Hand-over after the clinic visit

The clinic wants a powered left partial-hand prosthesis: four driven fingers, under microprocessor control, for people who have lost all four fingers but kept the thumb and palm. They want to carry bags, hold cutlery and use a phone again. It is a premium product, at 300 a year, and every palm is different.

**What is given**
- Knuckle to fingertip, index to little: 78, 80, 74 and 70 mm, the same set for every wearer. Knuckles 18, 20 and 18 mm apart across the palm.
- The palm ends about 29 mm short of the little finger's knuckle axis.
- The wrist turns about an axis 24 mm under the skin of its back.
- Two usable muscle signals on the back of the palm.

**What it must do**
- Carry 5 kg on each finger, 20 kg in all, while walking. A grip must hold with the power off.
- Press with at least 8 N at a fingertip, and stand 20 N sideways on the index tip.
- Close from straight to 90° at the knuckles in 1.3 s or less.
- Leave the thumb free, and the wrist free through 50° toward the palm and 30° back.
- Work a touch screen with the index finger.
- Run at 7.4 V and 20 W peak. The wearer changes the energy supply with the other hand, without tools.

**Limits**
- 600 g complete; 100 mm across the palm; 360 mm from the longest fingertip to the rearmost point.
- Sweat on the skin side, dust and daily knocks. No immersion.
- The wearer puts it on alone. A clinic must be able to exchange a worn finger on the bench without remaking the fitted part.

**Our side**
We are a prosthetics workshop with small-parts machining. There is no money for tools for any shape that changes with the wearer, and one technician assembles each hand.

---

**What the loads come to**

A bag handle in a hooked finger lies up to 42 mm from the knuckle. Then 5 kg makes 9.81 × 5 × 0.042 = 2.1 N·m, and with half as much again for walking 3.1 N·m. This is a holding load. Pressing is the driven load. With both finger joints coupled, the middle finger's pad has levers of 73.4 and 30.4 mm, so 8 N asks for 0.83 N·m.

**1. Where four motors can go**

A 10 mm gearmotor is 37 mm long. Ahead of the palm there are 29 mm, which must also hold the knuckle mounting. Beside the palm, a 12 mm housing on each side would widen the 90 mm shell to 114 mm, over the limit. So each motor lies inside its finger's first segment. The shortest is 40 mm long and the motor ends 34 mm from the knuckle, which leaves 6 mm to the next joint's axis. One drive then serves all four fingers, 1,200 a year.

**2. Holding a bag without current**

A planetary head alone would need 0.83/0.00305 = 272:1 even without losses, so five stages of 4:1. Three give 64:1 in 13 mm; two more would make the motor about 46 mm long, and it still wouldn't lock. Instead, a 1:1 mitre pair turns a worm that walks round a fixed 25-tooth wheel, 1600:1 in all.

- Torque: 3.05 mN·m at 1 A × 1600 × 0.73 × 0.92 × 0.30 = 0.98 N·m.
- Locking: the worm's slope is 0.5/4.5 = 0.111. At a friction of 0.1, the flanks resist with 0.106 and the thrust washers with 0.1 × 1.43/2.25 = 0.063. The flanks alone wouldn't hold; together they do.
- Wheel: 3.1 N·m at 6.25 mm radius is 496 N. One tooth root of 0.85 × 3.6 mm would see 162 MPa of shear and, with the load at the pitch line 0.625 mm above it, 496 × 0.625 × 6/(3.6 × 0.85²) = 715 MPa of bending. Hard-drawn phosphor bronze yields near 450, so the wheel is cut from age-hardened bar of copper-nickel-tin, which yields near 1000. The load is still to be proved. The alloy costs more, and its friction on the worm has to be measured, for the locking rests on it. The teeth are throated, so that the worm bears across the whole face.

The worm is hardened 420 steel, in bronze bushes in a 42CrMo4 bracket. The rear bush is threaded and sets the end play.

**3. A knuckle that takes side knocks**

The wheel is pinned in a 42CrMo4 fork, 5.6 mm wide and hardened to 39 HRC. The 7075 motor housing straddles it on two bronze-bushed lugs. A 20 N side pinch makes an estimated 380 MPa in the fork, against a yield of 1080. A soft buffer meets the housing at 91°; at 93° the housing lands flat on the fork.

**4. Bending the middle joint**

A second motor, 37 mm long, won't go into a 30 mm little fingertip. A doubled 0.6 mm polyethylene cord runs from a lobe on the wheel to a drum in the tip, and couples the joints at about 1:1. With the finger straight, a 9.4 N press pulls it with 9.4 × 30.4/2.7 = 106 N. A bent finger presses and pulls harder; the braid is rated 450 N. A spring straightens the tip. A hollow screw takes up slack.

**5. From fingers to palm**

Each fork plugs into a 7075 block and is locked by one M3 grub screw. Three M2 screws hold the block to a stepped 304 plate, 2.5 mm thick. Under the walking load the two nearer the palm each take about 73.6 × 55/(2 × 14.3) = 140 N. Six welded tabs bond the plate into the shell, four of them on the palm side, where a bag pulls.

The shell is PA12, mostly 2.2 mm thick, sintered to the wearer's shape, so it needs no tool. Inside it a 2.5 mm silicone socket hangs on four M4 anchors. A zip opens it for the hand, and gilt domes pick up the muscle signals.

**6. Supply and wrist**

Packs on the back of the hand would thicken it and hang their weight on the socket, so they go on a wristband. One behind the other, their 59 mm holders would end 298 + 59 = 357 mm behind the longest fingertip, with 3 mm left for a strap's tail, so they sit side by side on rubber hinges that follow the arm.

Between band and hand the leads cross a moving wrist. Their carrier runs 6.7 mm above the skin, 31 mm from the wrist's axis: 60° stretches it by 32 mm and 35° back shortens it by 19 mm. A hinge can't do that. A zigzag nylon leaf inside a folded silicone sleeve can, and a tether that lets its folded part reach 68 mm takes the pull before the leads do.

**7. Current and control**

Four stalled motors at 1 A and 4.5 Ω take 4 × 4.5 = 18 W in their windings, and ripple, bridges and leads add to that. At 7.4 V, 20 W allows 2.7 A, so the controller limits the total. Full packs give 8.4 V, at which 2.7 A would be 22.7 W, so above 7.4 V the limit falls as the measured voltage rises, down to 20/8.4 = 2.38 A. Below 7.4 V it stays at 2.7 A, for the packs' fuses and contacts are rated 3 A. It reads stall from the motor current, so no encoder is needed. Two 800 mAh cells in series, each in its own latched pack, can give 4 A. Each motor's twin lead runs down its housing, through the plate and a duct on the shell's back to a junction board in the bellows.

**How it is made**

- Sintered PA12: shell, joint heads, tips, band housing, holders, pack cases, bellows core and nose, lids. Bending clips lie along the layers.
- Milled: plate, blocks, forks, housings, brackets, tip cores. Inside corners suit the cutters.
- Turned: bushes, worms, anchors, domes, adjusters. Wheels are turned, then hobbed with a hob of the worm's size.
- Tooled, because they don't change with the wearer: fairings (injection moulded, with draft), mitre gears (metal injection moulded), finger covers, bellows cover and pod links (compression moulded).
- Silicone cured on a model of the hand: the socket.
- Bought: gearmotors, pins, screws, cells, sprung contacts, switch, zip, buckle.

**Order of assembly**

1. Build the worm, bushes and gearmotor into the bracket.
2. Pin the wheel into the fork and the fork to the housing; slide in the drive and snap on its cover.
3. Bond on the joint head, pin on the tip, hook the spring and set the cord.
4. Bond the plate into the shell; fit blocks, fingers, grub screws and fairings.
5. Fit domes and boards to the socket and screw it into the shell.
6. Draw leads and tether through the bellows, screw it to the shell, plug the leads in and close the lid.
7. Plug on the wristband and fit its two screws; fit the finger covers and packs.

For service, a finger comes out after its fairing and grub screw. The socket comes out too, and the lead is drawn back through the shell and the bellows, whose cover is then bonded and whose nose is sealed again. That is the price of having no connector in the knuckle.

**Check against the brief**

- 5 kg a finger, 20 kg in all, walking: not shown. The 715 MPa in a wheel tooth that yields near 1000 leaves out the notch at its root and the fatigue of walking. Both are to be worked out, as are the cord's pull under a handle and the socket's hold on the palm against 9.81 × 20 × 1.5 = 294 N, and then tested. If the tooth falls short, it needs a coarser module. Wheel teeth, locking, cord and socket decide it. The motor can't lift 5 kg in the hook, only hold it.
- Grip held with power off: by calculation, at a friction of 0.1; to be tested with this wheel's alloy, under vibration.
- 8 N at the fingertip: met by calculation, 0.98/0.1038 = 9.4 N at the worst finger, held straight, on estimated motor figures; to be tested.
- 20 N sideways: to be tested; 50 N would bring the fork close to yield.
- Closing: met by calculation at 7.4 V, 90°/82° per second = 1.1 s against 1.3, on estimated motor figures; to be timed. Below about 6.3 V it would miss, so the controller must cut off above that.
- Wrist: met by calculation. The tether is taut at 53° at the earliest, against 50°, and the outer folds shut at 33° back, against 30°. Both margins are thin, so they are to be tested on a wearer; if the tether checks the wrist, it must be knotted longer.
- Thumb free: met in layout, through an opening in shell and socket, 43 mm long in the socket; the thumb's swing is to be tried on a wearer.
- Touch screen: to be tested. The earth path runs through paint, screws, core and spring.
- 7.4 V, 20 W: not shown yet. The controller's limit gives 7.4 × 2.7 = 20 W at the packs' nominal voltage and 8.4 × 2.38 = 20 W on full packs, with nothing left for the electronics' 40 mA or for errors of measurement, so it must be set lower by these.
- Supply changed by hand: met in layout, with latched packs. The latch's tab lies close to the arm, so its reach is to be tested.
- Mass: met on estimate, about 515 g against 600; to be weighed. The budget of 470 g is missed by 45 g, so pieces must be lightened or the budget raised.
- Size: met, 90 mm across the palm, 93 mm over the zip's pull, against 100, and 321 mm long with the strap's tail, against 360.
- Finger lengths: met as given. Knuckle spacing: met within 0.4 mm.
- Putting on alone: to be tested.
- Finger exchange on the bench: met in layout, for socket, shell and plate are kept, with the lead work above.
- Sweat, dust and knocks: to be tested. The knuckles are open on the palm side, where grit can reach worm and wheel; they need a shield there, which isn't in the model yet.
- Cutlery, and control by the two muscle signals: to be tested.
- One technician a hand, 300 a year: the hours are still to be worked out.
- Cost: not costed.

Two more weak spots need a life test. The 4.5 V motors run on 7.4 V for a second at a time, and the mitre gear hangs on the gearhead's shaft with about 50 N at stall (3.05 mN·m × 64 × 0.73 = 142 mN·m, at a radius of 2.8 mm).

The tests of the wheel's load and friction hold up the release, since a tooth that gives way, or a worm that slips, drops the bag. The current limit is a matter of the controller's program, and is to be checked on full packs before the first hand is delivered.

design.py (build123d, millimetres) builds the pieces and their assembly, and ends with product, the parts list, where each made piece names the folder of its shop programs. Its other words: bodies: what moves as one, the first standing still; joins: how the copies of a body hold; joints: a tree, each at 0 in the pose drawn; couples: gears, screws, belts and cables; springs: their two ends; cables: drawn only; order: each copy with the way it comes from, and how far; show: about six seconds of the product at work; stands: false if it is held, hung or bolted down; mounted: what a wall, door or bench holds; bends: pressed aside as the other moves; carries: the load of its use; yearly: how many are made in a year; spec: the ratings, loads, sizes and flows of such a product; drives: what moves each axis; tools: tool points with their payload. Part 1 of 4:

FILE: design.py
"""Left partial-hand prosthesis: four powered fingers on a shell and socket, with its wristband."""

import math
from functools import cache

from build123d import *


# ---------------------------------------------------------------- the four fingers
# A finger's frame: origin on its knuckle axis, x along that axis, z to the tip, palm toward -y.
#           seat x, seat z, splay, knuckle to middle joint, middle joint to tip
FINGERS = {"index": (-20.3, 221, -6.5, 42, 36),
           "middle": (-3.3, 225.5, -3, 43, 37),
           "ring": (15.2, 219, 3.5, 42, 32),
           "little": (32.2, 215.5, 6, 40, 30)}
KNUCKLE_Y, KNUCKLE_H, FLEXION, SPEED = -3, 16, 90, 82  # the last in degrees a second
RUN, PRESS, BOND, SLIDE, PRINTED = 0.04, 0.02, 0.05, 0.2, 0.3  # play of a running fit, interference, glue line, room each side of a print, play in a printed hole
TAP_DRILL = {1.6: 1.25, 2: 1.6, 2.5: 2.05, 3: 2.5, 4: 3.3}
PITCH = {1.6: 0.35, 2: 0.4, 2.5: 0.45, 3: 0.5, 4: 0.7}
CLEAR = {1.6: 1.8, 2: 2.2, 2.5: 2.7, 3: 3.2, 4: 4.3}
FLAT_HEAD, SINK = {1.6: 3, 2: 3.8, 2.5: 4.7}, {1.6: 3.6, 2: 4.4, 2.5: 5.5}  # countersunk six-lobe screws, ISO 14581: the head's rim, and its full cone, to which the seat is sunk
FINE = 0.5  # pitch of the gearhead's nose and of the rear bush

# Knuckle block
BLOCK_W, BLOCK_Y, BOSS_BACK, BLOCK_EDGE = 16, (-13.5, 15.5), -4.5, 0.8
FLANGE_TOP, BOSS_TOP, FORK_SEAT = -12.6, -9.5, -10.5
BLOCK_GROOVE, BLOCK_GROOVE_W, BLOCK_GROOVE_DEPTH = -11.1, 0.4, 0.3  # round the boss
RECESS_W, RECESS_Y, RECESS_FLOOR = 5.6, 9, -13.2  # under the gear cover
BLOCK_SCREWS = {(-5, -1.3): FLANGE_TOP, (5, -1.3): FLANGE_TOP, (0, RECESS_Y): RECESS_FLOOR}  # each with the level of its head
STEM_D, STEM_Y, STEM_END, STEM_LEAD_IN, STEM_FLAT, STEM_FLAT_W, GRUB_Z, GRUB_L = 4.5, -7.9, -15.8, 1.4, -9.5, 3.2, -13.2, 4
LEAD_HOLE, LEAD_HOLE_D, GROMMET_BORE, GROMMET_L = (5, 3.6), 4.5, 3, 4  # the motor lead's plug passes this hole
FAIRING_SCREW_X, FAIRING_SCREW_Z, FAIRING_THREAD = 4.5, -14.3, 3.6

# Fork, wheel and worm: 25:1 on 8.5 centres
FORK_W, FORK_HUB, FORK_FRONT, FORK_EAR, FORK_KNEE, FORK_CHIN = 5.6, 4.8, -10.2, -8.4, -8, -5.6
FORK_PIN_STOCK, FORK_PIN_L = 6, FORK_W  # the fork's three pins are ground to its width at their trailing ends before fitting, so that they go right through both cheeks
FORK_POST, FORK_SLOT_END = -5, -1.4  # the solid neck between the cheeks, in front of the wheel and under the bump stop
SPINDLE_D, SPINDLE_L, PIN_D, LOCK_PIN, STOP_AT, STOP_D, STOP_ANGLE = 2.5, 12, 2, (-3, -2), (-6.6, 1.1), 4.4, 93
KNUCKLE_BUSH_D, KNUCKLE_BUSH_TIGHT = 4, 0.03
MODULE, WHEEL_TEETH, WHEEL_W, WORM_D, FLANK, BACKLASH = 0.5, 25, 3.6, 4.5, 20, 0.03
FORK_SEAT_W, FORK_SLOT_W, SPINDLE_PLAY, ROLLER_PLAY, ROLLER_EDGE = FORK_W + 0.1, WHEEL_W + 0.08, 0.03, 0.1, 0.2
WHEEL_R, LEAD = MODULE * WHEEL_TEETH / 2, math.pi * MODULE
CENTRES, LEAD_ANGLE = WHEEL_R + WORM_D / 2, math.degrees(math.atan(MODULE / WORM_D))
WORM_TIP, HOB_R, THROAT_R, WHEEL_RIM = WORM_D / 2 + MODULE, WORM_D / 2 + 1.25 * MODULE, WORM_D / 2 - MODULE, 6.9  # the wheel's teeth wrap round the worm
WORM_Y, THREAD_END, JOURNAL_D, SHAFT_FLAT = (-2.1, 4.4), 2.5, 2, 0.6  # the thread ends past the mesh, and the bracket's screws pass the neck behind it
WASHER_D, WASHER_T, FRONT_BUSH_D, FRONT_FLANGE, REAR_BUSH_D, BUSH_EDGE, BUSH_SLOT, BUSH_SLOT_DEPTH = 3.6, 0.3, 3, 3.8, 6.5, 0.35, 1.5, 0.6
MITRE_TEETH, MITRE_MODULE, MITRE_D, MITRE_FRONT, MITRE_BACK, MITRE_PLAY = 14, 0.4, 6.1, 2, 3.75, 0.05  # faces measured from the apex

# Gearmotor, bracket and housing
MOTOR_Y, MOTOR_D, MOTOR_L, GEARHEAD_L, MOTOR_FACE, NOSE_D, GEARHEAD = 12, 10, 37, 13, -3, 7, 64  # lengths
MOTOR_END, TERMINAL_X = MOTOR_FACE + MOTOR_L, 2.5
HOUSING_W, LUG_R, LUG_ROUND, SLOT_W, SLOT_ROOF, KEY_W, KEY_H = 12, 4.2, 4, FORK_W + 0.2, 5.6, 2, 0.8
TUBE_PALM, TUBE_CORNER, SEAM, SPIGOT_D, SPIGOT_END = 3.4, 5, 29, 11.2, 33
ROOT_END, ROOT_CORNER = 8.2, 2.8  # the tube's root is flat across the fork, on which it lands
WAY_D, WAY_POINT, TENDON_WAY, LEAD_WAY, PEG_WAY = 2, 0.4, (0, 5.2), (3, 5.9), (-3, 5.9)
LEAD_WINDOW, LEAD_WINDOW_W, LEAD_WINDOW_FLOOR, LEAD_REBATE, REBATE_R = (2, 10), 1.6, 3.5, 0.3, 2.5  # the rebate gives the lead room under the fairing
FRONT_LIMB, REAR_LIMB, FRONT_LIMB_END, REAR_LIMB_END = (-4.2, -2.7), (5.3, 7.9), -11, -12.4
RAIL_Z, MOTOR_LIMB_Z, FRONT_NOTCH, REAR_NOTCH = -5.4, -4.6, -6.5, 6.6
GUSSET_END, GUSSET_R = 1.5, 1  # a gusset each side of the worm takes its thrust from the front limb into the rails, and ends short of the screws' heads
BRACKET_W, BRACKET_SCREW, BRACKET_THREAD, DOWEL_DEPTH = HOUSING_W - 2 * LEAD_REBATE, (4.3, 3.4), 3.4, 5
HOOD_R, HOOD_T, CLIP_Z, CLIP_ROOT, CLIP_BARB, CLIP_RAMP = 4.2, 0.8, (-11, -7.6), 1.4, 0.4, 1.2  # the gear cover and its two clips
CLIP_SEAT = BRACKET_W / 2 - HOOD_T - SLIDE

# Tendon, middle joint and tip. The tip's frame has its origin on the middle joint.
# Ninety degrees at the knuckle draw 4.8 of cord over the wheel's lobe, and that turns the tip's drum through ninety.
TENDON_D, LOBE_R, DRUM_R, CHANNEL, BOSS_R, TENDON_MOUTH, LINER_BORE, LINER_TIGHT = 0.6, 2.6, 2.4, 1.6, 1.6, 2.8, 1.4, 0.1
TENDON_PIN_D, TENDON_PIN_R, TENDON_PIN_TURN, HITCH_D = 1.5, 3.3, 25, 2.9  # the pin lies past the last tooth that carries load
JOINT_Y, JOINT_R, JOINT_GAP, LUG_OUT, CHEEK_R, CHEEK_IN, CHEEK_RING = 9.3, 5.8, (-3, 3), 5.3, 4.6, 5.6, (5, 6.4, 6.6)  # the ring's diameters and its floor
PIVOT_D, JOINT_PIN_L, JOINT_BUSH_D, JOINT_BUSH_TIGHT = 2.5, 14, 5, 0.08
CORE_X, CORE_R, CORE_BACK, CORE_BLADE, CORE_END, CORE_GROOVE, GROOVE_END = (-0.6, 2.8), 3.2, 3.6, -0.4, 20.4, 2.5, 7.2
HEEL, SHELF = 6.3, 4.1  # the straight tip stands with its heel on a shelf of the head
ADJUSTER_AT, ADJUSTER_SEAT, ADJUSTER_THREAD, ADJUSTER_OUT = (1.1, 1.5), 12, 4, 1.1
ADJUSTER_D, ADJUSTER_L, ADJUSTER_HEAD, ADJUSTER_BORE, ADJUSTER_EDGE = 2.5, 4.5, (3.4, 1.8), 1.3, 0.3
TIP_SCREWS, TIP_SCREW_X = [(-1.8, 8.8), (-1.8, 12.4)], 5
TIP_SCREW_HOLE = 2  # ISO 273 coarse, for the joint pin locates the shell
TIP_SEAM, TIP_SEAM_W, TIP_SEAM_DEPTH, CHEEK_WINDOW, CHEEK_WINDOW_D = 6.6, 0.4, 0.25, (-2.7, 3.6), 1.8
ROLLER_D, ROLLER_L, ROLLER_PIN, ROLLER_BORE, ROLLER_Y, ROLLER_BACK, ROLLER_LUGS = 3.4, 3, 1.5, 1.7, 3.6, 7.5, 5.8
SPRING_X, SPRING_D, SPRING_WIRE, SPRING_COILS, SPRING_FREE, POST_D = -1.8, 2.2, 0.3, 39, 15.5, 1
HEAD_POST, CORE_POST, EARTH_WAY, EARTH_WAY_D = (2.9, 3.4), (-1.8, 19), (SPRING_X, MOTOR_Y), 1.2
SPRING_L = math.dist(HEAD_POST, CORE_POST) + POST_D + SPRING_WIRE  # its hooks go round the posts; 6.2 longer when the finger is shut
COVER_T, COVER_START, COVER_SEAM, BUMP = 1, 8.5, (0.25, 0.8), (7.8, 7, 9)
PAD_D, PAD_T, PAD_Y, PAD_BACK, TOUCH_D, TOUCH_RIM = 8, 0.5, 0.6, 6.6, 7, 9

# Knuckle fairing
FAIRING_T, FAIRING_CROWN, FAIRING_R, FAIRING_CORNER, FAIRING_TOP, FAIRING_PALM, DRAFT = 1, 20.4, 40, 4, 5.5, -7, 0.6
FAIRING_FOOT, FAIRING_FLOOR = BLOCK_Y[1] + 1.2, FLANGE_TOP + SLIDE
FAIRING_BEVEL, FAIRING_NOTCH = 3, (BOSS_BACK + 1, -6.5)  # the notch clears the block's boss
SHUT_OFF = 3  # the open edges lean so many degrees, for the mould's halves shut along them

# ---------------------------------------------------------------- plate, shell and socket, in the product's frame
PLATE_T, PLATE_Y, PLATE_CORNER, PLATE_FILLET = 2.5, (-15, 10), 3, 1.55
TAB_W, TAB_T, TAB_FOOT, TAB_LEG, TAB_CORNER, TAB_HOLES, TAB_HOLE_D = 6, 1, 5, 11, 2.5, (4.7, 8.2), 2
WELL_X, WELL_Y = (-25.5, 39.3), (-13.6, 8.6)  # the room for spare lead under the plate
SOCKET_T = 2.5
# Rows: z, x from and to, y from and to, fullness of the palm side and of the back. Depths
SHELL = [(126, -33.6, 46.8, -25, 26.5, 2.7, 2.7), (137, -34.4, 47.4, -25, 26.5, 2.7, 2.7), (155, -37.2, 50.3, -24.6, 26.5, 2.7, 2.8),
         (171, -38.6, 51.4, -23.5, 26.3, 2.7, 2.9), (190, -38, 50, -21.2, 25.2, 2.8, 3), (203, -39.2, 47.6, -19.6, 23, 3.2, 3.2),
         (211, -37.2, 44.6, -18.4, 20.4, 4.4, 3.8), (219, -31.8, 42, -17.4, 18.2, 6, 4.6), (228, -30.8, 41.6, -17.2, 17, 6, 5)]
SHELL_ROOM = [(124, -31.3, 44.6, -22.8, 24.3, 2.7, 2.7), (137, -32.2, 45.2, -22.8, 24.3, 2.7, 2.7), (155, -35, 48.1, -22.4, 24.3, 2.7, 2.8),
              (171, -36.4, 49.2, -21.3, 24.1, 2.7, 2.9), (190, -35.8, 47.8, -19, 23, 2.8, 3), (201, -36, 45.5, -17.4, 21, 3.1, 3.2),
              (207, -32, 41, -15.5, 17, 3.6, 3.6), (209, -26, 36, -12, 12, 3.6, 3.6)]
SOCKET = [(118, -14.5, 41.9, -18.6, 21, 2.4, 2.4), (129, -25, 43.1, -21, 23.2, 2.6, 2.6), (138, -31.5, 44.1, -21.8, 23.4, 2.7, 2.7),
          (155, -34.7, 46, -21.6, 20.5, 2.7, 2.7), (171, -36.1, 47.6, -20.6, 17.3, 2.7, 2.7), (189, -35.4, 46.8, -18.4, 14.8, 2.7, 2.7),
          (198, -33.5, 44, -16, 12.5, 2.7, 2.7), (203, -26, 36, -11, 8, 2.6, 2.6), (204.5, -17, 27, -6, 3, 2.4, 2.4)]
# The shell's edge round the thumb and along the wrist, (x, z), on the palm and on the back
PALM_EDGE = [(-46, 186), (-37, 191), (-29, 193.8), (-12, 188), (0, 176), (4, 163), (-1, 151), (-10, 143), (-11.5, 135),
             (-3, 128.2), (10, 130.5), (22, 130.5), (34, 129.8), (45, 136), (56, 148)]
BACK_EDGE = [(-46, 186), (-37, 191), (-31, 190), (-28, 183), (-28, 174), (-28.5, 163), (-29, 153), (-28, 141), (-22, 133),
             (-8, 130.5), (8, 130.5), (21, 130.5), (34, 129.8), (45, 136), (56, 148)]
THUMB_HOLE = [(-44, 170), (-37, 181), (-25, 185.8), (-11, 178), (-1.6, 163), (-6, 152), (-20, 144.6), (-31, 142.5), (-42, 150)]
THUMB_DEPTH, THUMB_CORNER = 1, 16  # how far toward the back the opening reaches
WRIST_EDGE = [(-30, 119.6), (-5, 119.8), (16, 121), (33, 122.3), (39, 121), (50, 118)]
WEBS = [(-20, 243), (-3, 243), (-3, 240.5), (15, 240.5), (15, 237.5), (32, 237.5)]
ANCHORS = [(-1, 133.5, -1), (33, 135.5, -1), (27, 136, 1), (-20, 140, 1)]  # x, z, palm or back
ANCHOR_D, ANCHOR_L, ANCHOR_FLANGE, ANCHOR_FLANGE_T, ANCHOR_SEAT, ANCHOR_SKIN = 6.5, 4.2, 14, 0.8, 2, 0.8
ANCHOR_KEYS, ANCHOR_KEY_R, ANCHOR_KEY_D = 6, 5.1, 2  # holes in the flange, through which the silicone keys
TERMINAL_L, TERMINAL_FLANGE, TERMINAL_EDGE, PEG_D, PEG_Z = 4.4, 10, 0.3, 3, 157.5
PAIRS, GROUND = [(12, 174), (35.5, 172)], (-15, 179)  # electrode sites on the back, (x, z)
SADDLES = [((-6.5, 0.5), (160, 184)), ((21, 25.5), (160, 186)), ((-27, -13), (192, 199))]  # x and z of the pads on which the shell bears beside the electrodes
DOME_PITCH, DOME_D, DOME_H, DOME_RIM, STUD_OUT, STUD_THREAD, STUD_EDGE, SEAT_T = 15, 7, 2.6, 1, 3.8, 2.8, 0.35, 4.8
DOME_NECK, STUD_KEY, STUD_KEY_DEPTH = 4.4, 1.5, 1.5
DOME_NECK_L, SEAT_HOLE = SEAT_T - 0.6, 4  # against sweat: the dome's flange squeezes the seat's silicone by 16%, and its neck stretches the hole by 10%
HOLDER_W, HOLDER_T, HOLDER_RING, HOLDER_HOLE = 12.5, 1, 4.1, 1.5
DOME_BOARD, DOME_BOARD_T, DOME_TAIL = (8, 5.6), 1, 6.5  # a teardrop: its two diameters, and how far they are apart
DOME_TURN, DOME_PLUG, DOME_RING = 35, 6, 6.8
AMPLIFIER, BOARD_T, AMPLIFIER_SEAT, AMPLIFIERS = (19, 10), 1, (7.5, 2), [(7, 196), (27, 195)]  # on the shell's back, inside
AMPLIFIER_PLUGS, AMPLIFIER_PADS = [(-5.3, 2.3), (0, 2.3), (5.3, 2.3)], (6.3, -3)  # two electrodes and the ground dome
ZIP_FOOT, ZIP_TOP, ZIP_W, ZIP_NOTCH = (42.5, 119.6), (47.8, 168), 20, (13, 183)  # (x, z)
ZIP_LANE, ZIP_TAPE, ZIP_FALL, ZIP_COVER = 7.4, 0.5, 30, 1.2  # beside the slider's lane the tapes dip into the wall at this angle, under this much silicone
DUCT_X, DUCT_W, DUCT_WALL, DUCT_TOPS = 10, 9.4, 1.2, [(152, 35.4), (162, 31.2), (178, 23)]  # the leads' ducts on the shell's back; z and y of their ridge

# ---------------------------------------------------------------- bellows and wristband
# The band's frame: the underside plate lies on the housing's rim, at y = BAND_RIM. Depths
BAND_Y, BAND_W, BAND_DEPTH, BAND_WALL, BAND_Z, BAND_RIM, LAP_Z, LAP_Y = 25.5, 31, 17, 1.6, (23.5, 89), 1.5, 79.3, 8.5
SKIN_W, SKIN_T, SKIN_Z = BAND_W, 2, (23.5, 89)
SKIN_SCREWS, BELLOWS_SCREWS = [(-12, 76.3), (12, 76.3), (0, 27)], [(-12, 83), (12, 83)]
HOUSING_BOSS = 6
WRIST_Z, TERMINAL_Z, WRIST_RANGE = 121.2, 150, (-60, 35)
BELLOWS_T, BELLOWS_MID, BELLOWS_CORNER, BELLOWS_WALL = 14, 8.5, 4, 0.6
NECK_END, COLLAR_L, RIBS, RIB_PITCH, RIB_DEPTH, NOSE_END = 101, 3, 10, 3.5, 3, 145
RIBS_Z, NOSE_Z = NECK_END + COLLAR_L, NECK_END + 2 * COLLAR_L + RIBS * RIB_PITCH
SPINE_Y, SPINE_T, SPINE_LEG, SPINE_LEAN, SPINE_BEND, SPINE_LEGS = (5.6, 6.8), 0.8, 21.2, 3.6, 0.3, 12
TONGUE_W, TONGUE_TOP, TUNNEL_TOP, LID_Y, LID_T, LID_HOOK = 10, 5.2, 13.7, 12, 1.2, 2
NOSE_PORT, NOSE_PORT_Y = (6.5, 4), 7.2
BUNG_AT, BUNG_D, BUNG_BORE = (4.6, 8.5), (6.8, 6), 1.8  # two tapered bungs grip the leads in the collar, whose holes pass the plugs
LANE, WAVES, LEADS_Y = (1, 11), 6, 9  # each bundle of leads snakes between these x in so many half waves, on edge over the spine
TETHER_Y, TETHER_SWING, TETHER_HOLE, KNOT_D = 11, 6.1, 1.2, 3
JUNCTION, JUNCTION_AT = (16.6, 28), (2.6, 87)  # size; y and z of its underside's middle
MOTOR_PLUGS, ELECTRODE_PLUGS = [(4.2, 3), (4.2, -3), (-4.2, -3), (-4.2, 3)], [(4.1, 9), (-4.1, 9)]
PLUG_H = 6.3  # a top-entry JST SH with its plug in; the wires have 4.4 more to turn in
HEADER_WAYS, HEADER_PITCH, HEADER_BODY, HEADER_PIN, HEADER_LEGS, HEADER_SOCKET = 7, 2, 1.5, (0.5, 3.8), (1.4, 3.4), 4.5  # two rows
CONTROLLER, CONTROLLER_AT = (26, 42), (JUNCTION_AT[0] + BOARD_T + 2 * HEADER_PITCH, 51.5)
CONTROLLER_SCREWS = [(-10.3, -18.3), (10.3, -18.3), (-10.3, 12), (10.3, 12)]
POD_PLUGS, CELL_PADS = [(6.6, -8.4), (-7.35, -8.4)], [(-10.4, 2.4), (10.4, 2.4)]
POD_WAYS, POD_PITCH = (3, 2), 1.5  # Pico-Lock: the left pack's plug has a third way, for its thermistor, so that the two can't be swapped
SWITCH_AT, SWITCH, LED_AT, BUTTON_D, BUTTON_TRAVEL, BUTTON_SUNK = (0, -1), (5.8, 5), (0, -7.5), 8, 1.5, 0.2
LINK_Z, LINK_Y, LINK_BEAD, LINK_NOTCH, LINK_HOLE, LINK_HOLE_IN = (30.5, 78), (1.5, 4.4), 1.2, (15.2, 5), (3.2, 1.2), 2.9  # notches and holes
LINK_HOLES = LINK_Z[0] + LINK_HOLE_IN, LINK_Z[1] - LINK_HOLE_IN
# A pod's frame: origin at its inner edge on the skin side, x outward.
POD_AT, POD_TURN, POD_W, POD_Y, POD_Z, POD_CROWN = (19, 0.5), 14, 33, (-1, 18.4), (23, 82), 120
POCKET_X, POCKET_Y, POCKET_FLOOR, PACK_Z, PACK_WALL, PACK_KEY, PACK_ROOF = (4, 31.6), (1.5, 17), 29.5, 35.5, 0.9, 3, 80
POD_MID = sum(POCKET_X) / 2
LATCH_W, LATCH_T, LATCH_ROOT, LATCH_TOP, LATCH_SLOT, LATCH_Z = 9.5, 2, 66, 86.5, (7.5, 2.6), 78.5
BARB, BARB_W, BARB_RAMP, LATCH_ROOM, LATCH_SIDE = 1.2, 5.3, 20, 1.8, 0.6
PAD_X, PAD_Z, FOAM_T, DRAIN, DRAIN_D = (2.2, 29.6), (30, 74), 1.5, (28.6, 26.3), 3.2
LIP_X, LIP_W, LIP_H, PAD_CORNER = 22, 1.6, 2.2, 5  # the wing runs out in a lip round the pad's corner
WING_ROOT, WING_TURN, WING_L, WING_T, WING_TOP, WING_SLOT = (31.2, -0.4), 50, 13.5, 2.4, (75, 69), (6.5, 10)
CELL, CONTACT_PITCH, CONTACT_BLOCK, PACK_PEGS = (25, 8, 40), 4, (13, 4, 4), [(-6.6, -4.9), (6.6, -4.9)]  # an 802540 pouch cell
WELL_EDGE = 1.5  # the cell has 9.5 between the case's back and the latch's well: 8, a tenth to swell, 0.2 for its adhesive and 0.5 to spare
STRAP_W, STRAP_T, STRAP_Z, STRAP_TIP, KEEPER_W, KEEPER_T = 20, 1.5, 47, 9, 17, 1
BUCKLE, BUCKLE_BAR, BUCKLE_NEAR, BUCKLE_SWING, BUCKLE_WRAP = (22.6, 31), 3, 25, 16, 1.7  # a ladder lock: its first bar, from the left wing's root


# ---------------------------------------------------------------- shared features
CUT, KEEP = Mode.SUBTRACT, Mode.INTERSECT
BASE = (Align.CENTER, Align.CENTER, Align.MIN)
ACROSS = Plane.XZ  # x and z as drawn; its normal points to the palm


def both(width, middle=0):
    return middle - width / 2, middle + width / 2


def grown(span, by):
    return span[0] - by, span[1] + by


def polar(radius, degrees):
    return radius * math.cos(math.radians(degrees)), radius * math.sin(math.radians(degrees))


def outline(corners):
    """A flat face through corners (u, v), or (u, v, radius) where one is rounded."""
    face = Face(Wire.make_polygon([c[:2] for c in corners]))
    for u, v, radius in (c for c in corners if len(c) == 3):
        face = face.fillet_2d(radius, [face.vertices().sort_by_distance((u, v, 0))[0]])
    return face if face.normal_at().Z > 0 else -face


def panel(u, v, radius=0):
    """A rectangle between two spans, with round corners."""
    return outline([(a, b, radius)[:3 if radius else 2] for a, b in ((u[0], v[0]), (u[1], v[0]), (u[1], v[1]), (u[0], v[1]))])


def prism(face, plane, span, mode=Mode.ADD):
    """Extrudes a flat face on a plane, between two distances along the plane's normal."""
    return extrude(plane.offset(span[0]) * face, span[1] - span[0], dir=plane.z_dir, mode=mode)


def slab(x, y, z, mode=Mode.ADD, radius=0):
    return prism(panel(x, y, radius), Plane.XY, z, mode)


def rod(d, plane, at, span, mode=Mode.ADD):
    """A round boss or hole, square to a plane."""
    return prism(Pos(at) * Face(Wire.make_circle(d / 2)), plane, span, mode)


def turned(profile, plane=Plane.XY, mode=Mode.ADD):
    """Revolves (radius, height) corners about a plane's normal."""
    return revolve(plane * (Plane.XZ * outline(profile)), Axis(plane.origin, plane.z_dir), mode=mode)


def countersink(size, plane, depth, above=0.01, rim=None, hole=None):
    """The hole for a countersunk screw whose head lies flush with the plane. A printed seat is no wider than its rim."""
    cone, clear = SINK[size] / 2, (hole or CLEAR[size]) / 2
    mouth = rim / 2 if rim else cone
    turned([(0, above), (mouth, above), (mouth, mouth - cone), (clear, clear - cone), (clear, -depth), (0, -depth)], plane, CUT)


def blind(size, plane, depth):
    """A tapped blind hole, with the tap drill's run-out under it."""
    drill, end = TAP_DRILL[size] / 2, depth + 3 * PITCH[size]
    turned([(0, 0), (size / 2, 0), (size / 2, -depth), (drill, -depth), (drill, -end), (0, -end - 0.6 * drill)], plane, CUT)


# ---------------------------------------------------------------- lofted bodies
def row_at(rows, place, marks):
    """The row at a place along marks, on curves that pass through the given rows and never overshoot them."""
    k = max(i for i in range(len(rows) - 1) if i == 0 or marks[i] <= place)
    rate = lambda i: [(b - a) / (marks[i + 1] - marks[i]) for a, b in zip(rows[i], rows[i + 1])]
    slope = lambda i: [2 * p * q / (p + q) if p * q > 0 else 0 for p, q in zip(rate(max(i - 1, 0)), rate(min(i, len(rows) - 2)))]
    h = marks[k + 1] - marks[k]
    t = (place - marks[k]) / h
    return [(1 + 2 * t) * (1 - t) ** 2 * a + t * (1 - t) ** 2 * h * p + t * t * (3 - 2 * t) * b + t * t * (t - 1) * h * q
            for a, b, p, q in zip(rows[k], rows[k + 1], slope(k), slope(k + 1))]


def stations(rows):
    marks = [0]
    for a, b in zip(rows, rows[1:]):
        marks.append(marks[-1] + math.hypot(b[0] - a[0], max(abs(v - u) for u, v in zip(a[1:5], b[1:5])) / 2))
    return marks


def inset(rows, wall):
    """The rows of the surface that lies a wall further in; the last row is a closed end."""
    out = []
    for k, (z, *edges, palm, back) in enumerate(rows):
        a, b = rows[max(k - 1, 0)], rows[min(k + 1, len(rows) - 1)]
        leans = [math.atan2(way * (b[i] - a[i]), b[0] - a[0]) for i, way in ((1, 1), (2, -1), (3, 1), (4, -1))]
        drop = wall if k == len(rows) - 1 else wall * max(min(math.sin(v) for v in leans), 0)
        out.append((z - drop, *(e + way * (wall - drop * math.sin(v)) / math.cos(v) for e, way, v in zip(edges, (1, -1, 1, -1), leans)), palm, back))
    return out


def ring(z, x0, x1, y0, y1, palm, back, count=32):
    """One section. Fullness 2 is an ellipse, 6 nearly square."""
    points = []
    for k in range(count):
        c, s = polar(1, 90 + 360 * k / count)
        n = back if s > 0 else palm
        r = (abs(c) ** n + abs(s) ** n) ** (-1 / n)
        points.append(((x0 + x1 + (x1 - x0) * r * c) / 2, (y0 + y1 + (y1 - y0) * r * s) / 2, z))
    return Wire([Edge.make_spline(points, periodic=True, parameters=list(range(count + 1)))])


def body(rows, count=24):
    marks = stations(rows)
    return Solid.make_loft([ring(*row_at(rows, marks[-1] * k / count, marks)) for k in range(count + 1)])


def spot(rows, x, z, side):
    """The plane that touches a body at x and z on its palm (-1) or back (1); its x points toward the fingers."""
    def point(x, z):
        marks = stations(rows)
        low, high = 0, marks[-1]
        for _ in range(30):
            row = row_at(rows, (low + high) / 2, marks)
            low, high = ((low + high) / 2, high) if row[0] < z else (low, (low + high) / 2)
        _, x0, x1, y0, y1, palm, back = row
        n = back if side > 0 else palm
        return Vector(x, (y0 + y1 + side * (y1 - y0) * (1 - abs((2 * x - x0 - x1) / (x1 - x0)) ** n) ** (1 / n)) / 2, z)

    up, across = point(x, z + 2) - point(x, z - 2), point(x + 1, z) - point(x - 1, z)
    return Plane(point(x, z), up, up.cross(across) * side)


# ---------------------------------------------------------------- webbing
def folds(path, thick):
    """Follows a strip's middle through runs (length) and rolls (degrees, inner radius, skew of the fold line).
    Gives the frame at the start of each, with x along the strip, and that at the end."""
    frames = [Location()]
    for step in path:
        frames.append(frames[-1] * (rolled(step, thick, 1) if isinstance(step, tuple) else Pos(step, 0, 0)))
    return frames


def rolled(roll, thick, share):
    """Where the strip's frame has got to after a share of a roll."""
    degrees, radius, skew = roll
    middle = math.copysign(radius + thick / 2, degrees)
    along = math.radians(degrees * share) * middle * math.tan(math.radians(skew))
    return Rot(0, 0, -skew) * Pos(0, along, middle) * Rot(0, -degrees * share, 0) * Pos(0, 0, -middle) * Rot(0, 0, skew)


def strip(path, width, thick, tip=0):
    """Adds the strip to the part that is being built."""
    lean = lambda k: math.tan(math.radians(path[k][2])) * width / 2 if 0 <= k < len(path) and isinstance(path[k], tuple) else 0
    for k, (step, frame) in enumerate(zip(path, folds(path, thick))):
        if isinstance(step, tuple):
            cut = Face(Wire.make_polygon([(s * lean(k), s * width / 2, t * thick / 2) for s, t in ((-1, -1), (1, -1), (1, 1), (-1, 1))]))
            if step[2]:
                add(Solid.make_loft([frame * rolled(step, thick, i / 8) * cut.outer_wire() for i in range(9)]))
            else:
                way = math.copysign(1, step[0])
                revolve(frame * cut, Axis((0, 0, way * (step[1] + thick / 2)), (0, -way, 0)).located(frame), abs(step[0]))
        else:
            end = (tip,) if tip and k == len(path) - 1 else ()
            prism(outline([(-lean(k - 1), -width / 2), (step - lean(k + 1), -width / 2, *end), (step + lean(k + 1), width / 2, *end), (lean(k - 1), width / 2)]),
                  Plane(frame), both(thick))


# ================================================================ finger: the fixed knuckle
def finger_frame(finger):
    x, z, splay = FINGERS[finger][:3]
    return Pos(x, KNUCKLE_Y, z) * Rot(0, splay, 0) * Pos(0, 0, KNUCKLE_H)


def tip_frame(finger):
    return finger_frame(finger) * Pos(0, JOINT_Y, FINGERS[finger][3])


def block_neck():
    """What the groove leaves of the boss."""
    return panel(both(BLOCK_W - 2 * BLOCK_GROOVE_DEPTH), (BLOCK_Y[0] + BLOCK_GROOVE_DEPTH, 0))


def make_knuckle_block():
    with BuildPart() as block:
        prism(outline([(BLOCK_Y[0], -KNUCKLE_H), (BLOCK_Y[1], -KNUCKLE_H), (BLOCK_Y[1], FLANGE_TOP), (BOSS_BACK, FLANGE_TOP), (BOSS_BACK, BOSS_TOP),
                       (BLOCK_Y[0], BOSS_TOP)]), Plane.YZ, both(BLOCK_W))
        chamfer([block.edges().filter_by(Axis.X).group_by(Axis.Z)[-1].sort_by(Axis.Y)[0], *block.edges().filter_by(Axis.Y).group_by(Axis.Z)[0]], BLOCK_EDGE)
        slab(both(FORK_SEAT_W), (BLOCK_Y[0], BOSS_BACK), (FORK_SEAT, 0), CUT)  # clocks the fork
        r = STEM_D / 2
        turned([(0, BOSS_TOP), (r + STEM_LEAD_IN * math.tan(math.radians(30)), BOSS_TOP), (r, BOSS_TOP - STEM_LEAD_IN), (r, -KNUCKLE_H), (0, -KNUCKLE_H)], Plane((0, STEM_Y, 0)), CUT)
        rod(3, ACROSS, (0, GRUB_Z), (-STEM_Y, -BLOCK_Y[0]), CUT)  # M3 for the lock screw
        prism(panel(both(BLOCK_W + 2), (BLOCK_Y[0] - 1, 0)) - block_neck(), Plane.XY, both(BLOCK_GROOVE_W, BLOCK_GROOVE), CUT)
        slab(both(RECESS_W), (RECESS_Y - RECESS_W / 2, BLOCK_Y[1] + RECESS_W), (RECESS_FLOOR, FLANGE_TOP), CUT, radius=RECESS_W / 2 - 0.01)
        for (x, y), level in BLOCK_SCREWS.items():
            countersink(2, Plane((x, y, level)), 4)
        with BuildSketch(Plane.XY.offset(FLANGE_TOP)):  # way for the motor lead
            with Locations((LEAD_HOLE[0] + 2, LEAD_HOLE[1])):
                SlotCenterToCenter(4, LEAD_HOLE_D + 0.1)
        extrude(amount=-4, mode=CUT)
        for x in both(2 * FAIRING_SCREW_X):
            blind(1.6, Plane((x, BLOCK_Y[1], FAIRING_SCREW_Z), z_dir=(0, 1, 0)), FAIRING_THREAD)
    return block.part


TENDON_PIN = polar(TENDON_PIN_R, TENDON_PIN_TURN)


def fork_top(y):
    """The cheeks' top edge, on which the housing's root lies flat at the end of the stroke."""
    across, up = polar(1, STOP_ANGLE)
    return (TUBE_PALM - y * across) / up


def fork_slot():
    """The room for the wheel, seen from the back; its round foot runs out in the neck."""
    return panel(both(FORK_SLOT_W), (FORK_KNEE - 1, 8), 1.6)


def make_fork():
    """Holds the wheel, the spindle and the tendon's pin."""
    with BuildPart() as fork:
        with BuildSketch(Plane.YZ):
            add(outline([(FORK_FRONT, FORK_SEAT), (BOSS_BACK, FORK_SEAT), (BOSS_BACK, FORK_CHIN, 1.6), (FORK_HUB, FORK_CHIN, -FORK_CHIN), (FORK_HUB, fork_top(FORK_HUB), 1.8),
                         (FORK_EAR, fork_top(FORK_EAR), 0.6), (FORK_EAR, -3, 8), (FORK_FRONT, FORK_KNEE, 4)]))
            Circle((SPINDLE_D - PRESS) / 2, mode=CUT)
            with Locations(LOCK_PIN, STOP_AT):
                Circle(PIN_D / 2, mode=CUT)
            with Locations(TENDON_PIN):
                Circle((TENDON_PIN_D + BOND) / 2, mode=CUT)
        extrude(amount=FORK_W / 2, both=True)
        slab(both(FORK_SLOT_W), (-12, 8), (FORK_SLOT_END, 8), CUT)
        prism(fork_slot(), ACROSS, (-8, -FORK_POST), CUT)
        r = (STEM_D - RUN) / 2
        turned([(0, FORK_SEAT), (r, FORK_SEAT), (r, STEM_END + 0.3), (r - 0.3, STEM_END), (0, STEM_END)], Plane((0, STEM_Y, 0)))
        slab(both(STEM_D), (FORK_FRONT - 1, STEM_FLAT), both(STEM_FLAT_W, GRUB_Z), CUT)  # the lock screw bears here
    return fork.part


def tooth_half(radius, pitch_radius, teeth, thinner):
    """Half the angle that an involute tooth takes at a radius."""
    involute = lambda a: math.tan(a) - a
    base = pitch_radius * math.cos(math.radians(FLANK))
    return math.degrees(math.pi / 2 / teeth - thinner / 2 / pitch_radius + involute(math.radians(FLANK)) - involute(math.acos(min(base / radius, 1))))


def toothed(teeth, flank):
    """A gear's section from one flank, (radius, half angle) from root to tip; a gap lies on +x."""
    edges, step = [], 360 / teeth
    for k in range(teeth):
        rise, fall = ([polar(r, (k + 0.5) * step + way * half) for r, half in flank] for way in (-1, 1))
        edges += [Edge.make_spline(rise), Edge.make_line(rise[-1], fall[-1]), Edge.make_spline(fall[::-1]),
                  Edge.make_line(fall[0], polar(flank[0][0], (k + 1.5) * step - flank[0][1]))]
    return Wire(edges)


WHEEL_PLACE = Plane.YZ.location * Rot(0, 0, -90)  # the wheel's x points at the worm
WHEEL_DRAWN = Plane.XY.rotated((0, 0, 90))  # the finger's y and z, on the wheel


def wheel_waste():
    """What is milled off the hobbed disc, in the finger's y and z: ten teeth, the lobe and the notch for the tendon's hitch remain."""
    gap, root = 360 / WHEEL_TEETH, CENTRES - HOB_R
    first, last = -90 - 2 * gap, -90 + 8 * gap
    with BuildSketch() as waste:
        add(outline([(0, 0), polar(10, last), (10, 10), (-10, 10), (-10, -10), polar(10, first), polar(root, first), (FORK_POST + SLIDE, -2.8), (FORK_POST + SLIDE, -1.4), (-4.1, 0.5), polar(LOBE_R, 130)]))
        Circle(LOBE_R, mode=CUT)
        with Locations(TENDON_PIN):
            Circle(HITCH_D / 2)
    return waste.sketch


def wrap(across):
    """How much further out the teeth stand at a distance from the wheel's middle plane."""
    return HOB_R - math.sqrt(HOB_R ** 2 - across ** 2)


def wheel_section(across):
    root, twist = CENTRES - HOB_R + wrap(across), math.degrees(across * math.tan(math.radians(LEAD_ANGLE)) / WHEEL_R)
    radii = [root + f * (WHEEL_RIM + 0.05 - root) for f in (0, 0.2, 0.4, 0.6, 0.8, 1)]
    thinner = BACKLASH - 2 * wrap(across) * math.tan(math.radians(FLANK))
    return Pos(0, 0, across) * Rot(0, 0, twist) * toothed(WHEEL_TEETH, [(r, tooth_half(r, WHEEL_R, WHEEL_TEETH, thinner)) for r in radii])


def make_worm_wheel():
    """Throated, so that the worm bears across the whole face."""
    with BuildPart() as wheel:
        add(Solid.make_loft([wheel_section(k * WHEEL_W / 6) for k in range(-3, 4)]))
        Cylinder(WHEEL_RIM, WHEEL_W, mode=KEEP)
        Torus(CENTRES, THROAT_R, mode=CUT)
        prism(wheel_waste(), WHEEL_DRAWN, both(2 * WHEEL_W), CUT)
        rod(SPINDLE_D, WHEEL_DRAWN, (0, 0), both(WHEEL_W), CUT)
        rod(PIN_D, WHEEL_DRAWN, LOCK_PIN, both(WHEEL_W), CUT)
    return wheel.part


def sleeve(d, bore, length, edge=ROLLER_EDGE):
    with BuildPart() as part:
        Cylinder(d / 2, length)
        if edge:
            chamfer(part.edges().filter_by(GeomType.CIRCLE), edge)
        if bore:
            Hole(bore / 2)
    return part.part


def make_bump_stop():
    """A soft buffer: the housing meets it at 91 degrees, and has squeezed its wall by a fifth when it lands on the fork."""
    return sleeve(STOP_D, PIN_D, WHEEL_W - ROLLER_PLAY, 0)


def make_knuckle_bush():
    """Pressed into a lug, and greased: 29 MPa under a side pinch, 38 under a swinging bag."""
    return sleeve(KNUCKLE_BUSH_D + KNUCKLE_BUSH_TIGHT, SPINDLE_D + SPINDLE_PLAY, (BRACKET_W - SLOT_W) / 2)


@cache
def make_pin(d, length):
    """A bought dowel or spring pin."""
    with BuildPart() as pin:
        Cylinder(d / 2, length, align=BASE)
        chamfer(pin.edges().filter_by(GeomType.CIRCLE), d / 10)
    return pin.part


def fairing_crown(wall=0):
    """The fairing's hood: its drafted section swung about an axis across the finger."""
    half, axis_y = BLOCK_W / 2 - wall, FAIRING_CROWN - FAIRING_R
    top, lean = FAIRING_CROWN - wall, math.tan(math.radians(DRAFT)) * (FAIRING_CROWN - FAIRING_PALM)
    section = outline([(-half, FAIRING_PALM - 3), (half, FAIRING_PALM - 3), (half - lean, top, FAIRING_CORNER - wall), (lean - half, top, FAIRING_CORNER - wall)])
    axis = Axis((0, axis_y, -1.5), (1, 0, 0))
    return Solid.revolve((Pos(0, 0, -1.5) * section).rotate(axis, -70), 140, axis)


def fairing_rim():
    """The edge of the fairing's cheeks, in y and z, from its foot round the palm side to its top."""
    (notch_y, notch_z), back, slope = FAIRING_NOTCH, BLOCK_Y[1], math.tan(math.radians(SHUT_OFF))
    return [(back, FAIRING_FLOOR), (notch_y, FAIRING_FLOOR + slope * (back - notch_y)), FAIRING_NOTCH, (FAIRING_PALM, notch_z + slope * (notch_y - FAIRING_PALM)),
            (FAIRING_PALM, FAIRING_TOP - FAIRING_BEVEL), (FAIRING_PALM + FAIRING_BEVEL, FAIRING_TOP)]


def fairing_envelope():
    """All that lies under the fairing's outer face, down to its palm edge."""
    foot, lean = FAIRING_FOOT, math.tan(math.radians(DRAFT)) * (FAIRING_CROWN - FAIRING_PALM)
    shoulder, beyond = FAIRING_PALM + FAIRING_BEVEL, FAIRING_CROWN + 1
    fall = math.tan(math.radians(SHUT_OFF)) * (beyond - shoulder)
    with BuildPart() as envelope:
        add(fairing_crown())
        prism(outline([(FAIRING_PALM, -KNUCKLE_H - lean + 0.3), (foot, -KNUCKLE_H + 0.3), (foot, FLANGE_TOP + 0.2, 0.3), (beyond, FLANGE_TOP + 0.6),
                       (beyond, FAIRING_TOP - fall), (shoulder, FAIRING_TOP), (FAIRING_PALM, FAIRING_TOP)]), Plane.YZ, both(20), KEEP)
    return envelope.part


def make_fairing():
    back, floor = BLOCK_Y[1], FAIRING_FLOOR
    with BuildPart() as room:
        add(fairing_crown(FAIRING_T))
        slab(both(20), (-9, 25), (floor + 1.2, 10), KEEP)
        fillet(room.faces().sort_by(Axis.Z)[0].edges().sort_by(Axis.Y)[1:], 0.4)
    with BuildPart() as fairing:
        add(fairing_envelope())
        prism(outline([*fairing_rim(), (FAIRING_PALM + FAIRING_BEVEL, 10), (25, 10), (25, -20), (back, -20)]), Plane.YZ, both(20), KEEP)
        add(room.part, mode=CUT)
        add(fairing_crown(FAIRING_T) & Solid.make_box(20, back + 15, 30, Plane((-10, -15, floor - 1))), mode=CUT)
        for x in both(2 * FAIRING_SCREW_X):
            rod(CLEAR[1.6], ACROSS, (x, FAIRING_SCREW_Z), (-20, -back), CUT)
    return fairing.part


# ================================================================ finger: the drive
WORM_PLACE = Plane((0, 0, -CENTRES), (0, 0, 1), (0, 1, 0)).location  # z along the worm toward the back, x at the wheel
MOTOR_PLACE = Pos(0, MOTOR_Y, 0)
MITRE_PLACES = [WORM_PLACE * Pos(0, 0, MOTOR_Y) * Rot(180, 0, 180),
                Plane((0, MOTOR_Y, -CENTRES), (0, -1, 0), (0, 0, 1)).location * Rot(0, 0, 180)]
FRONT_SEAT, REAR_SEAT = WORM_Y[0] - WASHER_T - RUN / 2, WORM_Y[1] + WASHER_T + RUN / 2


def make_gear_bracket():
    """Three limbs: one takes the gearhead's nose, two the worm."""
    half = HOUSING_W / 2
    with BuildPart() as bracket:
        prism(outline([(FRONT_LIMB[0], MOTOR_FACE), (FRONT_LIMB[0], FRONT_LIMB_END), (GUSSET_END, FRONT_LIMB_END), (GUSSET_END, RAIL_Z),
                       (REAR_LIMB[0], RAIL_Z), (REAR_LIMB[0], REAR_LIMB_END), (REAR_LIMB[1], REAR_LIMB_END), (REAR_LIMB[1], MOTOR_LIMB_Z),
                       (MOTOR_Y + half, MOTOR_LIMB_Z), (MOTOR_Y + half, MOTOR_FACE)]), Plane.YZ, both(BRACKET_W))
        prism(housing_plan(), Plane.XY, (REAR_LIMB_END, 0), KEEP)
        slab(both(SLOT_W), (-10, REAR_LIMB[0]), (FRONT_NOTCH, 0), CUT, radius=1.1)  # room for the fork and the wheel
        slab(both(SLOT_W), (-10, REAR_NOTCH), (MOTOR_LIMB_Z, 0), CUT, radius=1.1)
        slab(both(SLOT_W), (FRONT_LIMB[1], REAR_LIMB[0]), (FRONT_LIMB_END, RAIL_Z), CUT, radius=GUSSET_R)  # room for the worm, between the gussets
        slab(both(HOUSING_W), both(KEY_W + RUN), (MOTOR_FACE - KEY_H - 0.1, 0), CUT)
        rod(NOSE_D, Plane.XY, (0, MOTOR_Y), (MOTOR_LIMB_Z, 0), CUT)  # M7 x 0.5
        rod(REAR_BUSH_D, Plane(WORM_PLACE), (0, 0), REAR_LIMB, CUT)  # M6.5 x 0.5: the worm passes its 6.0 core
        rod(FRONT_BUSH_D, Plane(WORM_PLACE), (0, 0), FRONT_LIMB, CUT)
        for x in both(2 * BRACKET_SCREW[0]):
            rod(CLEAR[1.6], Plane.XY, (x, BRACKET_SCREW[1]), (RAIL_Z, 0), CUT)
        for x in ((-half, -CLIP_SEAT), (CLIP_SEAT, half)):  # grooves for the gear cover's clips
            slab(x, REAR_LIMB, grown(CLIP_Z, SLIDE), CUT)
    return bracket.part

def gear_hood(radius):
    """The round of the worm's mitre gear, swung through a right angle into that of the motor's."""
    y, z = MOTOR_Y - MITRE_FRONT, MITRE_FRONT - CENTRES
    bend = Axis((0, y, z), (1, 0, 0))
    section = ACROSS.offset(-y) * outline([(-radius, z), (-radius, -CENTRES - radius, radius - 0.01), (radius, -CENTRES - radius, radius - 0.01), (radius, z)])
    with BuildPart() as hood:
        revolve(section, bend, 90)
        extrude(section, y - REAR_LIMB[1], dir=(0, -1, 0))
        extrude(section.rotate(bend, 90), MOTOR_LIMB_Z - z, dir=(0, 0, 1))
        slab(both(2 * radius), (REAR_LIMB[1], y), (z, MOTOR_LIMB_Z))
    return hood.part


def make_gear_cover():
    """Shuts the mitre gears and their grease in against the bracket's limbs, and swings with the finger. Its clips run in the rear limb's grooves and catch behind it, at 2% strain."""
    outer, root, catch = BRACKET_W / 2, MOTOR_Y - MITRE_FRONT, REAR_LIMB[0] - BOND
    inner, barb_tip = outer - HOOD_T, CLIP_SEAT - CLIP_BARB
    half = [(outer, root + CLIP_ROOT, 1), (outer, catch - CLIP_RAMP), (inner, catch - CLIP_RAMP), (barb_tip, catch), (inner, catch), (inner, root)]
    with BuildPart() as cover:
        add(gear_hood(HOOD_R))
        prism(outline(half + [(-x, *rest) for x, *rest in half[::-1]]), Plane.XY, CLIP_Z)
        add(gear_hood(HOOD_R - HOOD_T), mode=CUT)
    return cover.part


def worm_profile(stock=0):
    """The worm's outline, (radius, length), before its thread is cut."""
    journal, tip, root, end = (JOURNAL_D - RUN) / 2 + stock, WORM_TIP, WASHER_D / 2, MOTOR_Y - MITRE_FRONT
    return [(0, FRONT_LIMB[0]), (journal - 0.2, FRONT_LIMB[0]), (journal, FRONT_LIMB[0] + 0.2), (journal, WORM_Y[0]), (root, WORM_Y[0]), (tip, WORM_Y[0] + 0.4),
            (tip, THREAD_END - 0.4), (root, THREAD_END), (root, WORM_Y[1]), (journal, WORM_Y[1]), (journal, end - 0.2), (journal - 0.2, end), (0, end)]


WORM_ROOT = WORM_D / 2 - 1.25 * MODULE
WORM_GROOVE = LEAD / 2 - 2.5 * MODULE * math.tan(math.radians(FLANK))  # width at the root


def make_worm():
    rise = 1.2
    mouth = WORM_GROOVE / 2 + rise * math.tan(math.radians(FLANK))
    section = Plane.XZ * outline([(WORM_ROOT, -WORM_GROOVE / 2), (WORM_ROOT + rise, -mouth), (WORM_ROOT + rise, mouth), (WORM_ROOT, WORM_GROOVE / 2)])
    groove = Solid.sweep(section, Wire([Edge.make_helix(LEAD, LEAD, WORM_ROOT)]), is_frenet=True)
    with BuildPart() as worm:
        turned(worm_profile(), Plane.XY.rotated((0, 0, 100)))
        for turn in range(-3, 3):
            add(Pos(0, 0, (turn + 0.5) * LEAD) * groove, mode=CUT)
        slab((-2, -SHAFT_FLAT), both(3), (MOTOR_Y - MITRE_BACK, MOTOR_Y), CUT)  # drives the mitre gear
    return worm.part


def make_front_bush():
    bore, seat = JOURNAL_D / 2, (FRONT_BUSH_D + PRESS) / 2
    with BuildPart() as bush:
        turned([(bore, FRONT_LIMB[0]), (seat - 0.15, FRONT_LIMB[0]), (seat, FRONT_LIMB[0] + 0.3), (seat, FRONT_LIMB[1]), (FRONT_FLANGE / 2, FRONT_LIMB[1]),
                (FRONT_FLANGE / 2, FRONT_SEAT), (bore, FRONT_SEAT)])
    return bush.part


def make_rear_bush():
    """Screws into the bracket (M6.5 x 0.5) and sets the worm's end play; a forked blade turns it astride the journal, and a drop of thread lock keeps it."""
    bore, r, end = JOURNAL_D / 2, REAR_BUSH_D / 2, REAR_LIMB[1]
    with BuildPart() as bush:
        turned([(bore, REAR_SEAT), (r - BUSH_EDGE, REAR_SEAT), (r, REAR_SEAT + BUSH_EDGE), (r, end - BUSH_EDGE), (r - BUSH_EDGE, end), (bore, end)])
        slab(both(BUSH_SLOT), both(8), (end - BUSH_SLOT_DEPTH, end), CUT)
    return bush.part


def make_thrust_washer():
    return sleeve(WASHER_D, JOURNAL_D + 0.1, WASHER_T, 0)


def mitre_blank():
    """The mitre gear without its bore. Its apex is the origin."""
    virtual = MITRE_TEETH * math.sqrt(2)
    cone = MITRE_MODULE * virtual / 2
    flank = [(math.tan(math.pi / 4 + math.atan(MITRE_MODULE * f / cone)), math.sqrt(2) * tooth_half(cone + MITRE_MODULE * f, cone, virtual, MITRE_PLAY))
             for f in (-1.2, -0.6, 0, 0.5, 0.9)]
    with BuildPart() as blank:
        add(Solid.make_loft([Pos(0, 0, z) * toothed(MITRE_TEETH, [(z * r, half) for r, half in flank]) for z in (MITRE_FRONT, MITRE_BACK)], ruled=True))
        Cylinder(MITRE_D / 2, MITRE_BACK + 1, align=BASE, mode=KEEP)
    return blank.part


def make_mitre_gear():
    with BuildPart() as gear:
        add(Rot(0, 0, 90 / MITRE_TEETH) * mitre_blank())  # a quarter pitch off its flat, so that two alike mesh
        with BuildSketch():
            Circle(JOURNAL_D / 2)
            add(panel((SHAFT_FLAT + RUN / 2, 2), both(3)), mode=CUT)
        extrude(amount=MITRE_BACK, mode=CUT)
    return gear.part


def make_gearmotor():
    with BuildPart() as motor:
        r, seam = (MOTOR_D - RUN) / 2, MOTOR_FACE + GEARHEAD_L
        turned([(JOURNAL_D / 2, MOTOR_LIMB_Z), (NOSE_D / 2, MOTOR_LIMB_Z), (NOSE_D / 2, MOTOR_FACE), (r, MOTOR_FACE), (r, seam - 0.2), (r - 0.2, seam), (r, seam + 0.2),
                (r, MOTOR_END - 0.4), (r - 0.4, MOTOR_END), (0, MOTOR_END), (0, MOTOR_FACE + 3), (JOURNAL_D / 2, MOTOR_FACE + 3)])
        for x in both(2 * TERMINAL_X):
            slab(both(0.3, x), both(1), (MOTOR_END, MOTOR_END + 1))
    return motor.part


def make_gearmotor_shaft():
    with BuildPart() as shaft:
        rod(JOURNAL_D - RUN, Plane.XY, (0, 0), (MITRE_FRONT - CENTRES, MOTOR_FACE + 2.96))
        slab(both(3), (SHAFT_FLAT, 2), (-CENTRES, MITRE_BACK - CENTRES), CUT)
    return shaft.part


def housing_plan(palm=-LUG_R, corner=0.8):
    half = HOUSING_W / 2
    with BuildSketch() as plan:
        add(outline([(-half, palm, corner), (half, palm, corner), (half, MOTOR_Y), (-half, MOTOR_Y)]))
        with Locations((0, MOTOR_Y)):
            Circle(half)
    return plan.sketch


def make_motor_housing():
    """The first segment: a tube for the gearmotor on two lugs."""
    with BuildPart() as housing:
        prism(housing_plan(), Plane.XY, (MOTOR_FACE, LUG_R))
        prism(outline([(-LUG_R, -5), (20, -5), (20, LUG_R), (-LUG_R, LUG_R, LUG_ROUND)]), Plane.YZ, both(HOUSING_W), KEEP)
        prism(housing_plan(TUBE_PALM, ROOT_CORNER), Plane.XY, (LUG_R, ROOT_END))
        prism(housing_plan(TUBE_PALM, TUBE_CORNER), Plane.XY, (ROOT_END, SEAM))
        rod(SPIGOT_D, Plane.XY, (0, MOTOR_Y), (SEAM, SPIGOT_END))
        slab(both(HOUSING_W), both(KEY_W), (MOTOR_FACE - KEY_H, MOTOR_FACE))  # takes the worm's thrust from the bracket
        r = MOTOR_D / 2
        turned([(0, MOTOR_FACE), (r + 0.25, MOTOR_FACE), (r, MOTOR_FACE + 0.25), (r, SPIGOT_END), (0, SPIGOT_END)], Plane(MOTOR_PLACE), CUT)
        slab(both(SLOT_W), (-10, MOTOR_Y), (-5, SLOT_ROOF), CUT)
        slab((BRACKET_W / 2, HOUSING_W), (-10, LEAD_WAY[1] + 2 * REBATE_R), (-5, LUG_R), CUT, radius=REBATE_R)  # the lead swings here
        rod(KNUCKLE_BUSH_D, Plane.YZ, (0, 0), both(HOUSING_W), CUT)
        for way, end in ((TENDON_WAY, 0), (LEAD_WAY, ROOT_END - 1), (PEG_WAY, SEAM - DOWEL_DEPTH)):
            turned([(0, SEAM), (WAY_D / 2, SEAM), (WAY_D / 2, end), (0, end - WAY_POINT)], Plane((*way, 0)), CUT)
        turned([(0, 0), (TENDON_MOUTH / 2, 0), (0, TENDON_MOUTH / 2)], Plane((*TENDON_WAY, SLOT_ROOF)), CUT)  # the tendon's liner is flared into this
        with BuildSketch(Plane.YZ.offset(LEAD_WINDOW_FLOOR)):  # the lead comes out beside the spindle
            with Locations((LEAD_WAY[1], sum(LEAD_WINDOW) / 2)):
                SlotCenterToCenter(LEAD_WINDOW[1] - LEAD_WINDOW[0], LEAD_WINDOW_W, rotation=90)
        extrude(amount=HOUSING_W, mode=CUT)
        for x in both(2 * BRACKET_SCREW[0]):
            blind(1.6, Plane((x, BRACKET_SCREW[1], MOTOR_FACE), z_dir=(0, 0, -1)), BRACKET_THREAD)
    return housing.part


def make_lead_grommet():
    return sleeve(LEAD_HOLE_D + 2 * PRESS, GROMMET_BORE, GROMMET_L, 0)


def make_lead_liner():
    return sleeve(WAY_D + PRESS, 1.2, SEAM - LEAD_WINDOW[1], 0)


def make_tendon_liner():
    """Both ends are flared with a hot cone; drawn straight"""
    return sleeve(WAY_D + LINER_TIGHT, LINER_BORE, SEAM - SLOT_ROOF, 0)


# ================================================================ finger: middle joint, tip and cover
def finger_rows(first, second):
    """The outside of the bare finger, which is the inside of its cover."""
    end = first + second - COVER_T
    rows = [(COVER_START - 2, 6, 3.4, 18, 2.8, 2.25), (23, 6, 3.4, 18, 2.8, 2.25), (SEAM, 6.7, 2.9, 18.7, 2.8, 2.35), (first - 5, 6.9, 2.9, 18.6, 3.1, 2.6),
            (first, 7, 3.1, 17.4, 3.6, 2.9), (first + 5, 6.8, 3.6, 15.6, 3.4, 3), (first + 11, 5.8, 3.9, 14.2, 2.9, 2.8),
            (end - 14.5, 5.4, 2.9, 13.4, 2.7, 2.6), (end - 9.5, 5.2, -0.8, 11.2, 2.6, 2.4), (end - 5, 5, -2.4, 8.6, 2.5, 2.3),
            (end - 1.6, 3.7, -1.6, 5.8, 2.3, 2.2), (end, 1.4, 0.6, 3.4, 2, 2)]
    return [(z, -half, half, *rest) for z, half, *rest in rows]


@cache
def finger_body(first, second, wall):
    """The bare finger, less a wall all round, with the flat of its pad."""
    rows = finger_rows(first, second)
    with BuildPart() as finger:
        add(body(inset(rows, wall) if wall else rows, 34))
        slab(both(20), (-10, PAD_Y + COVER_T + wall), (first + 10, first + second + 5), CUT)
    return finger.part
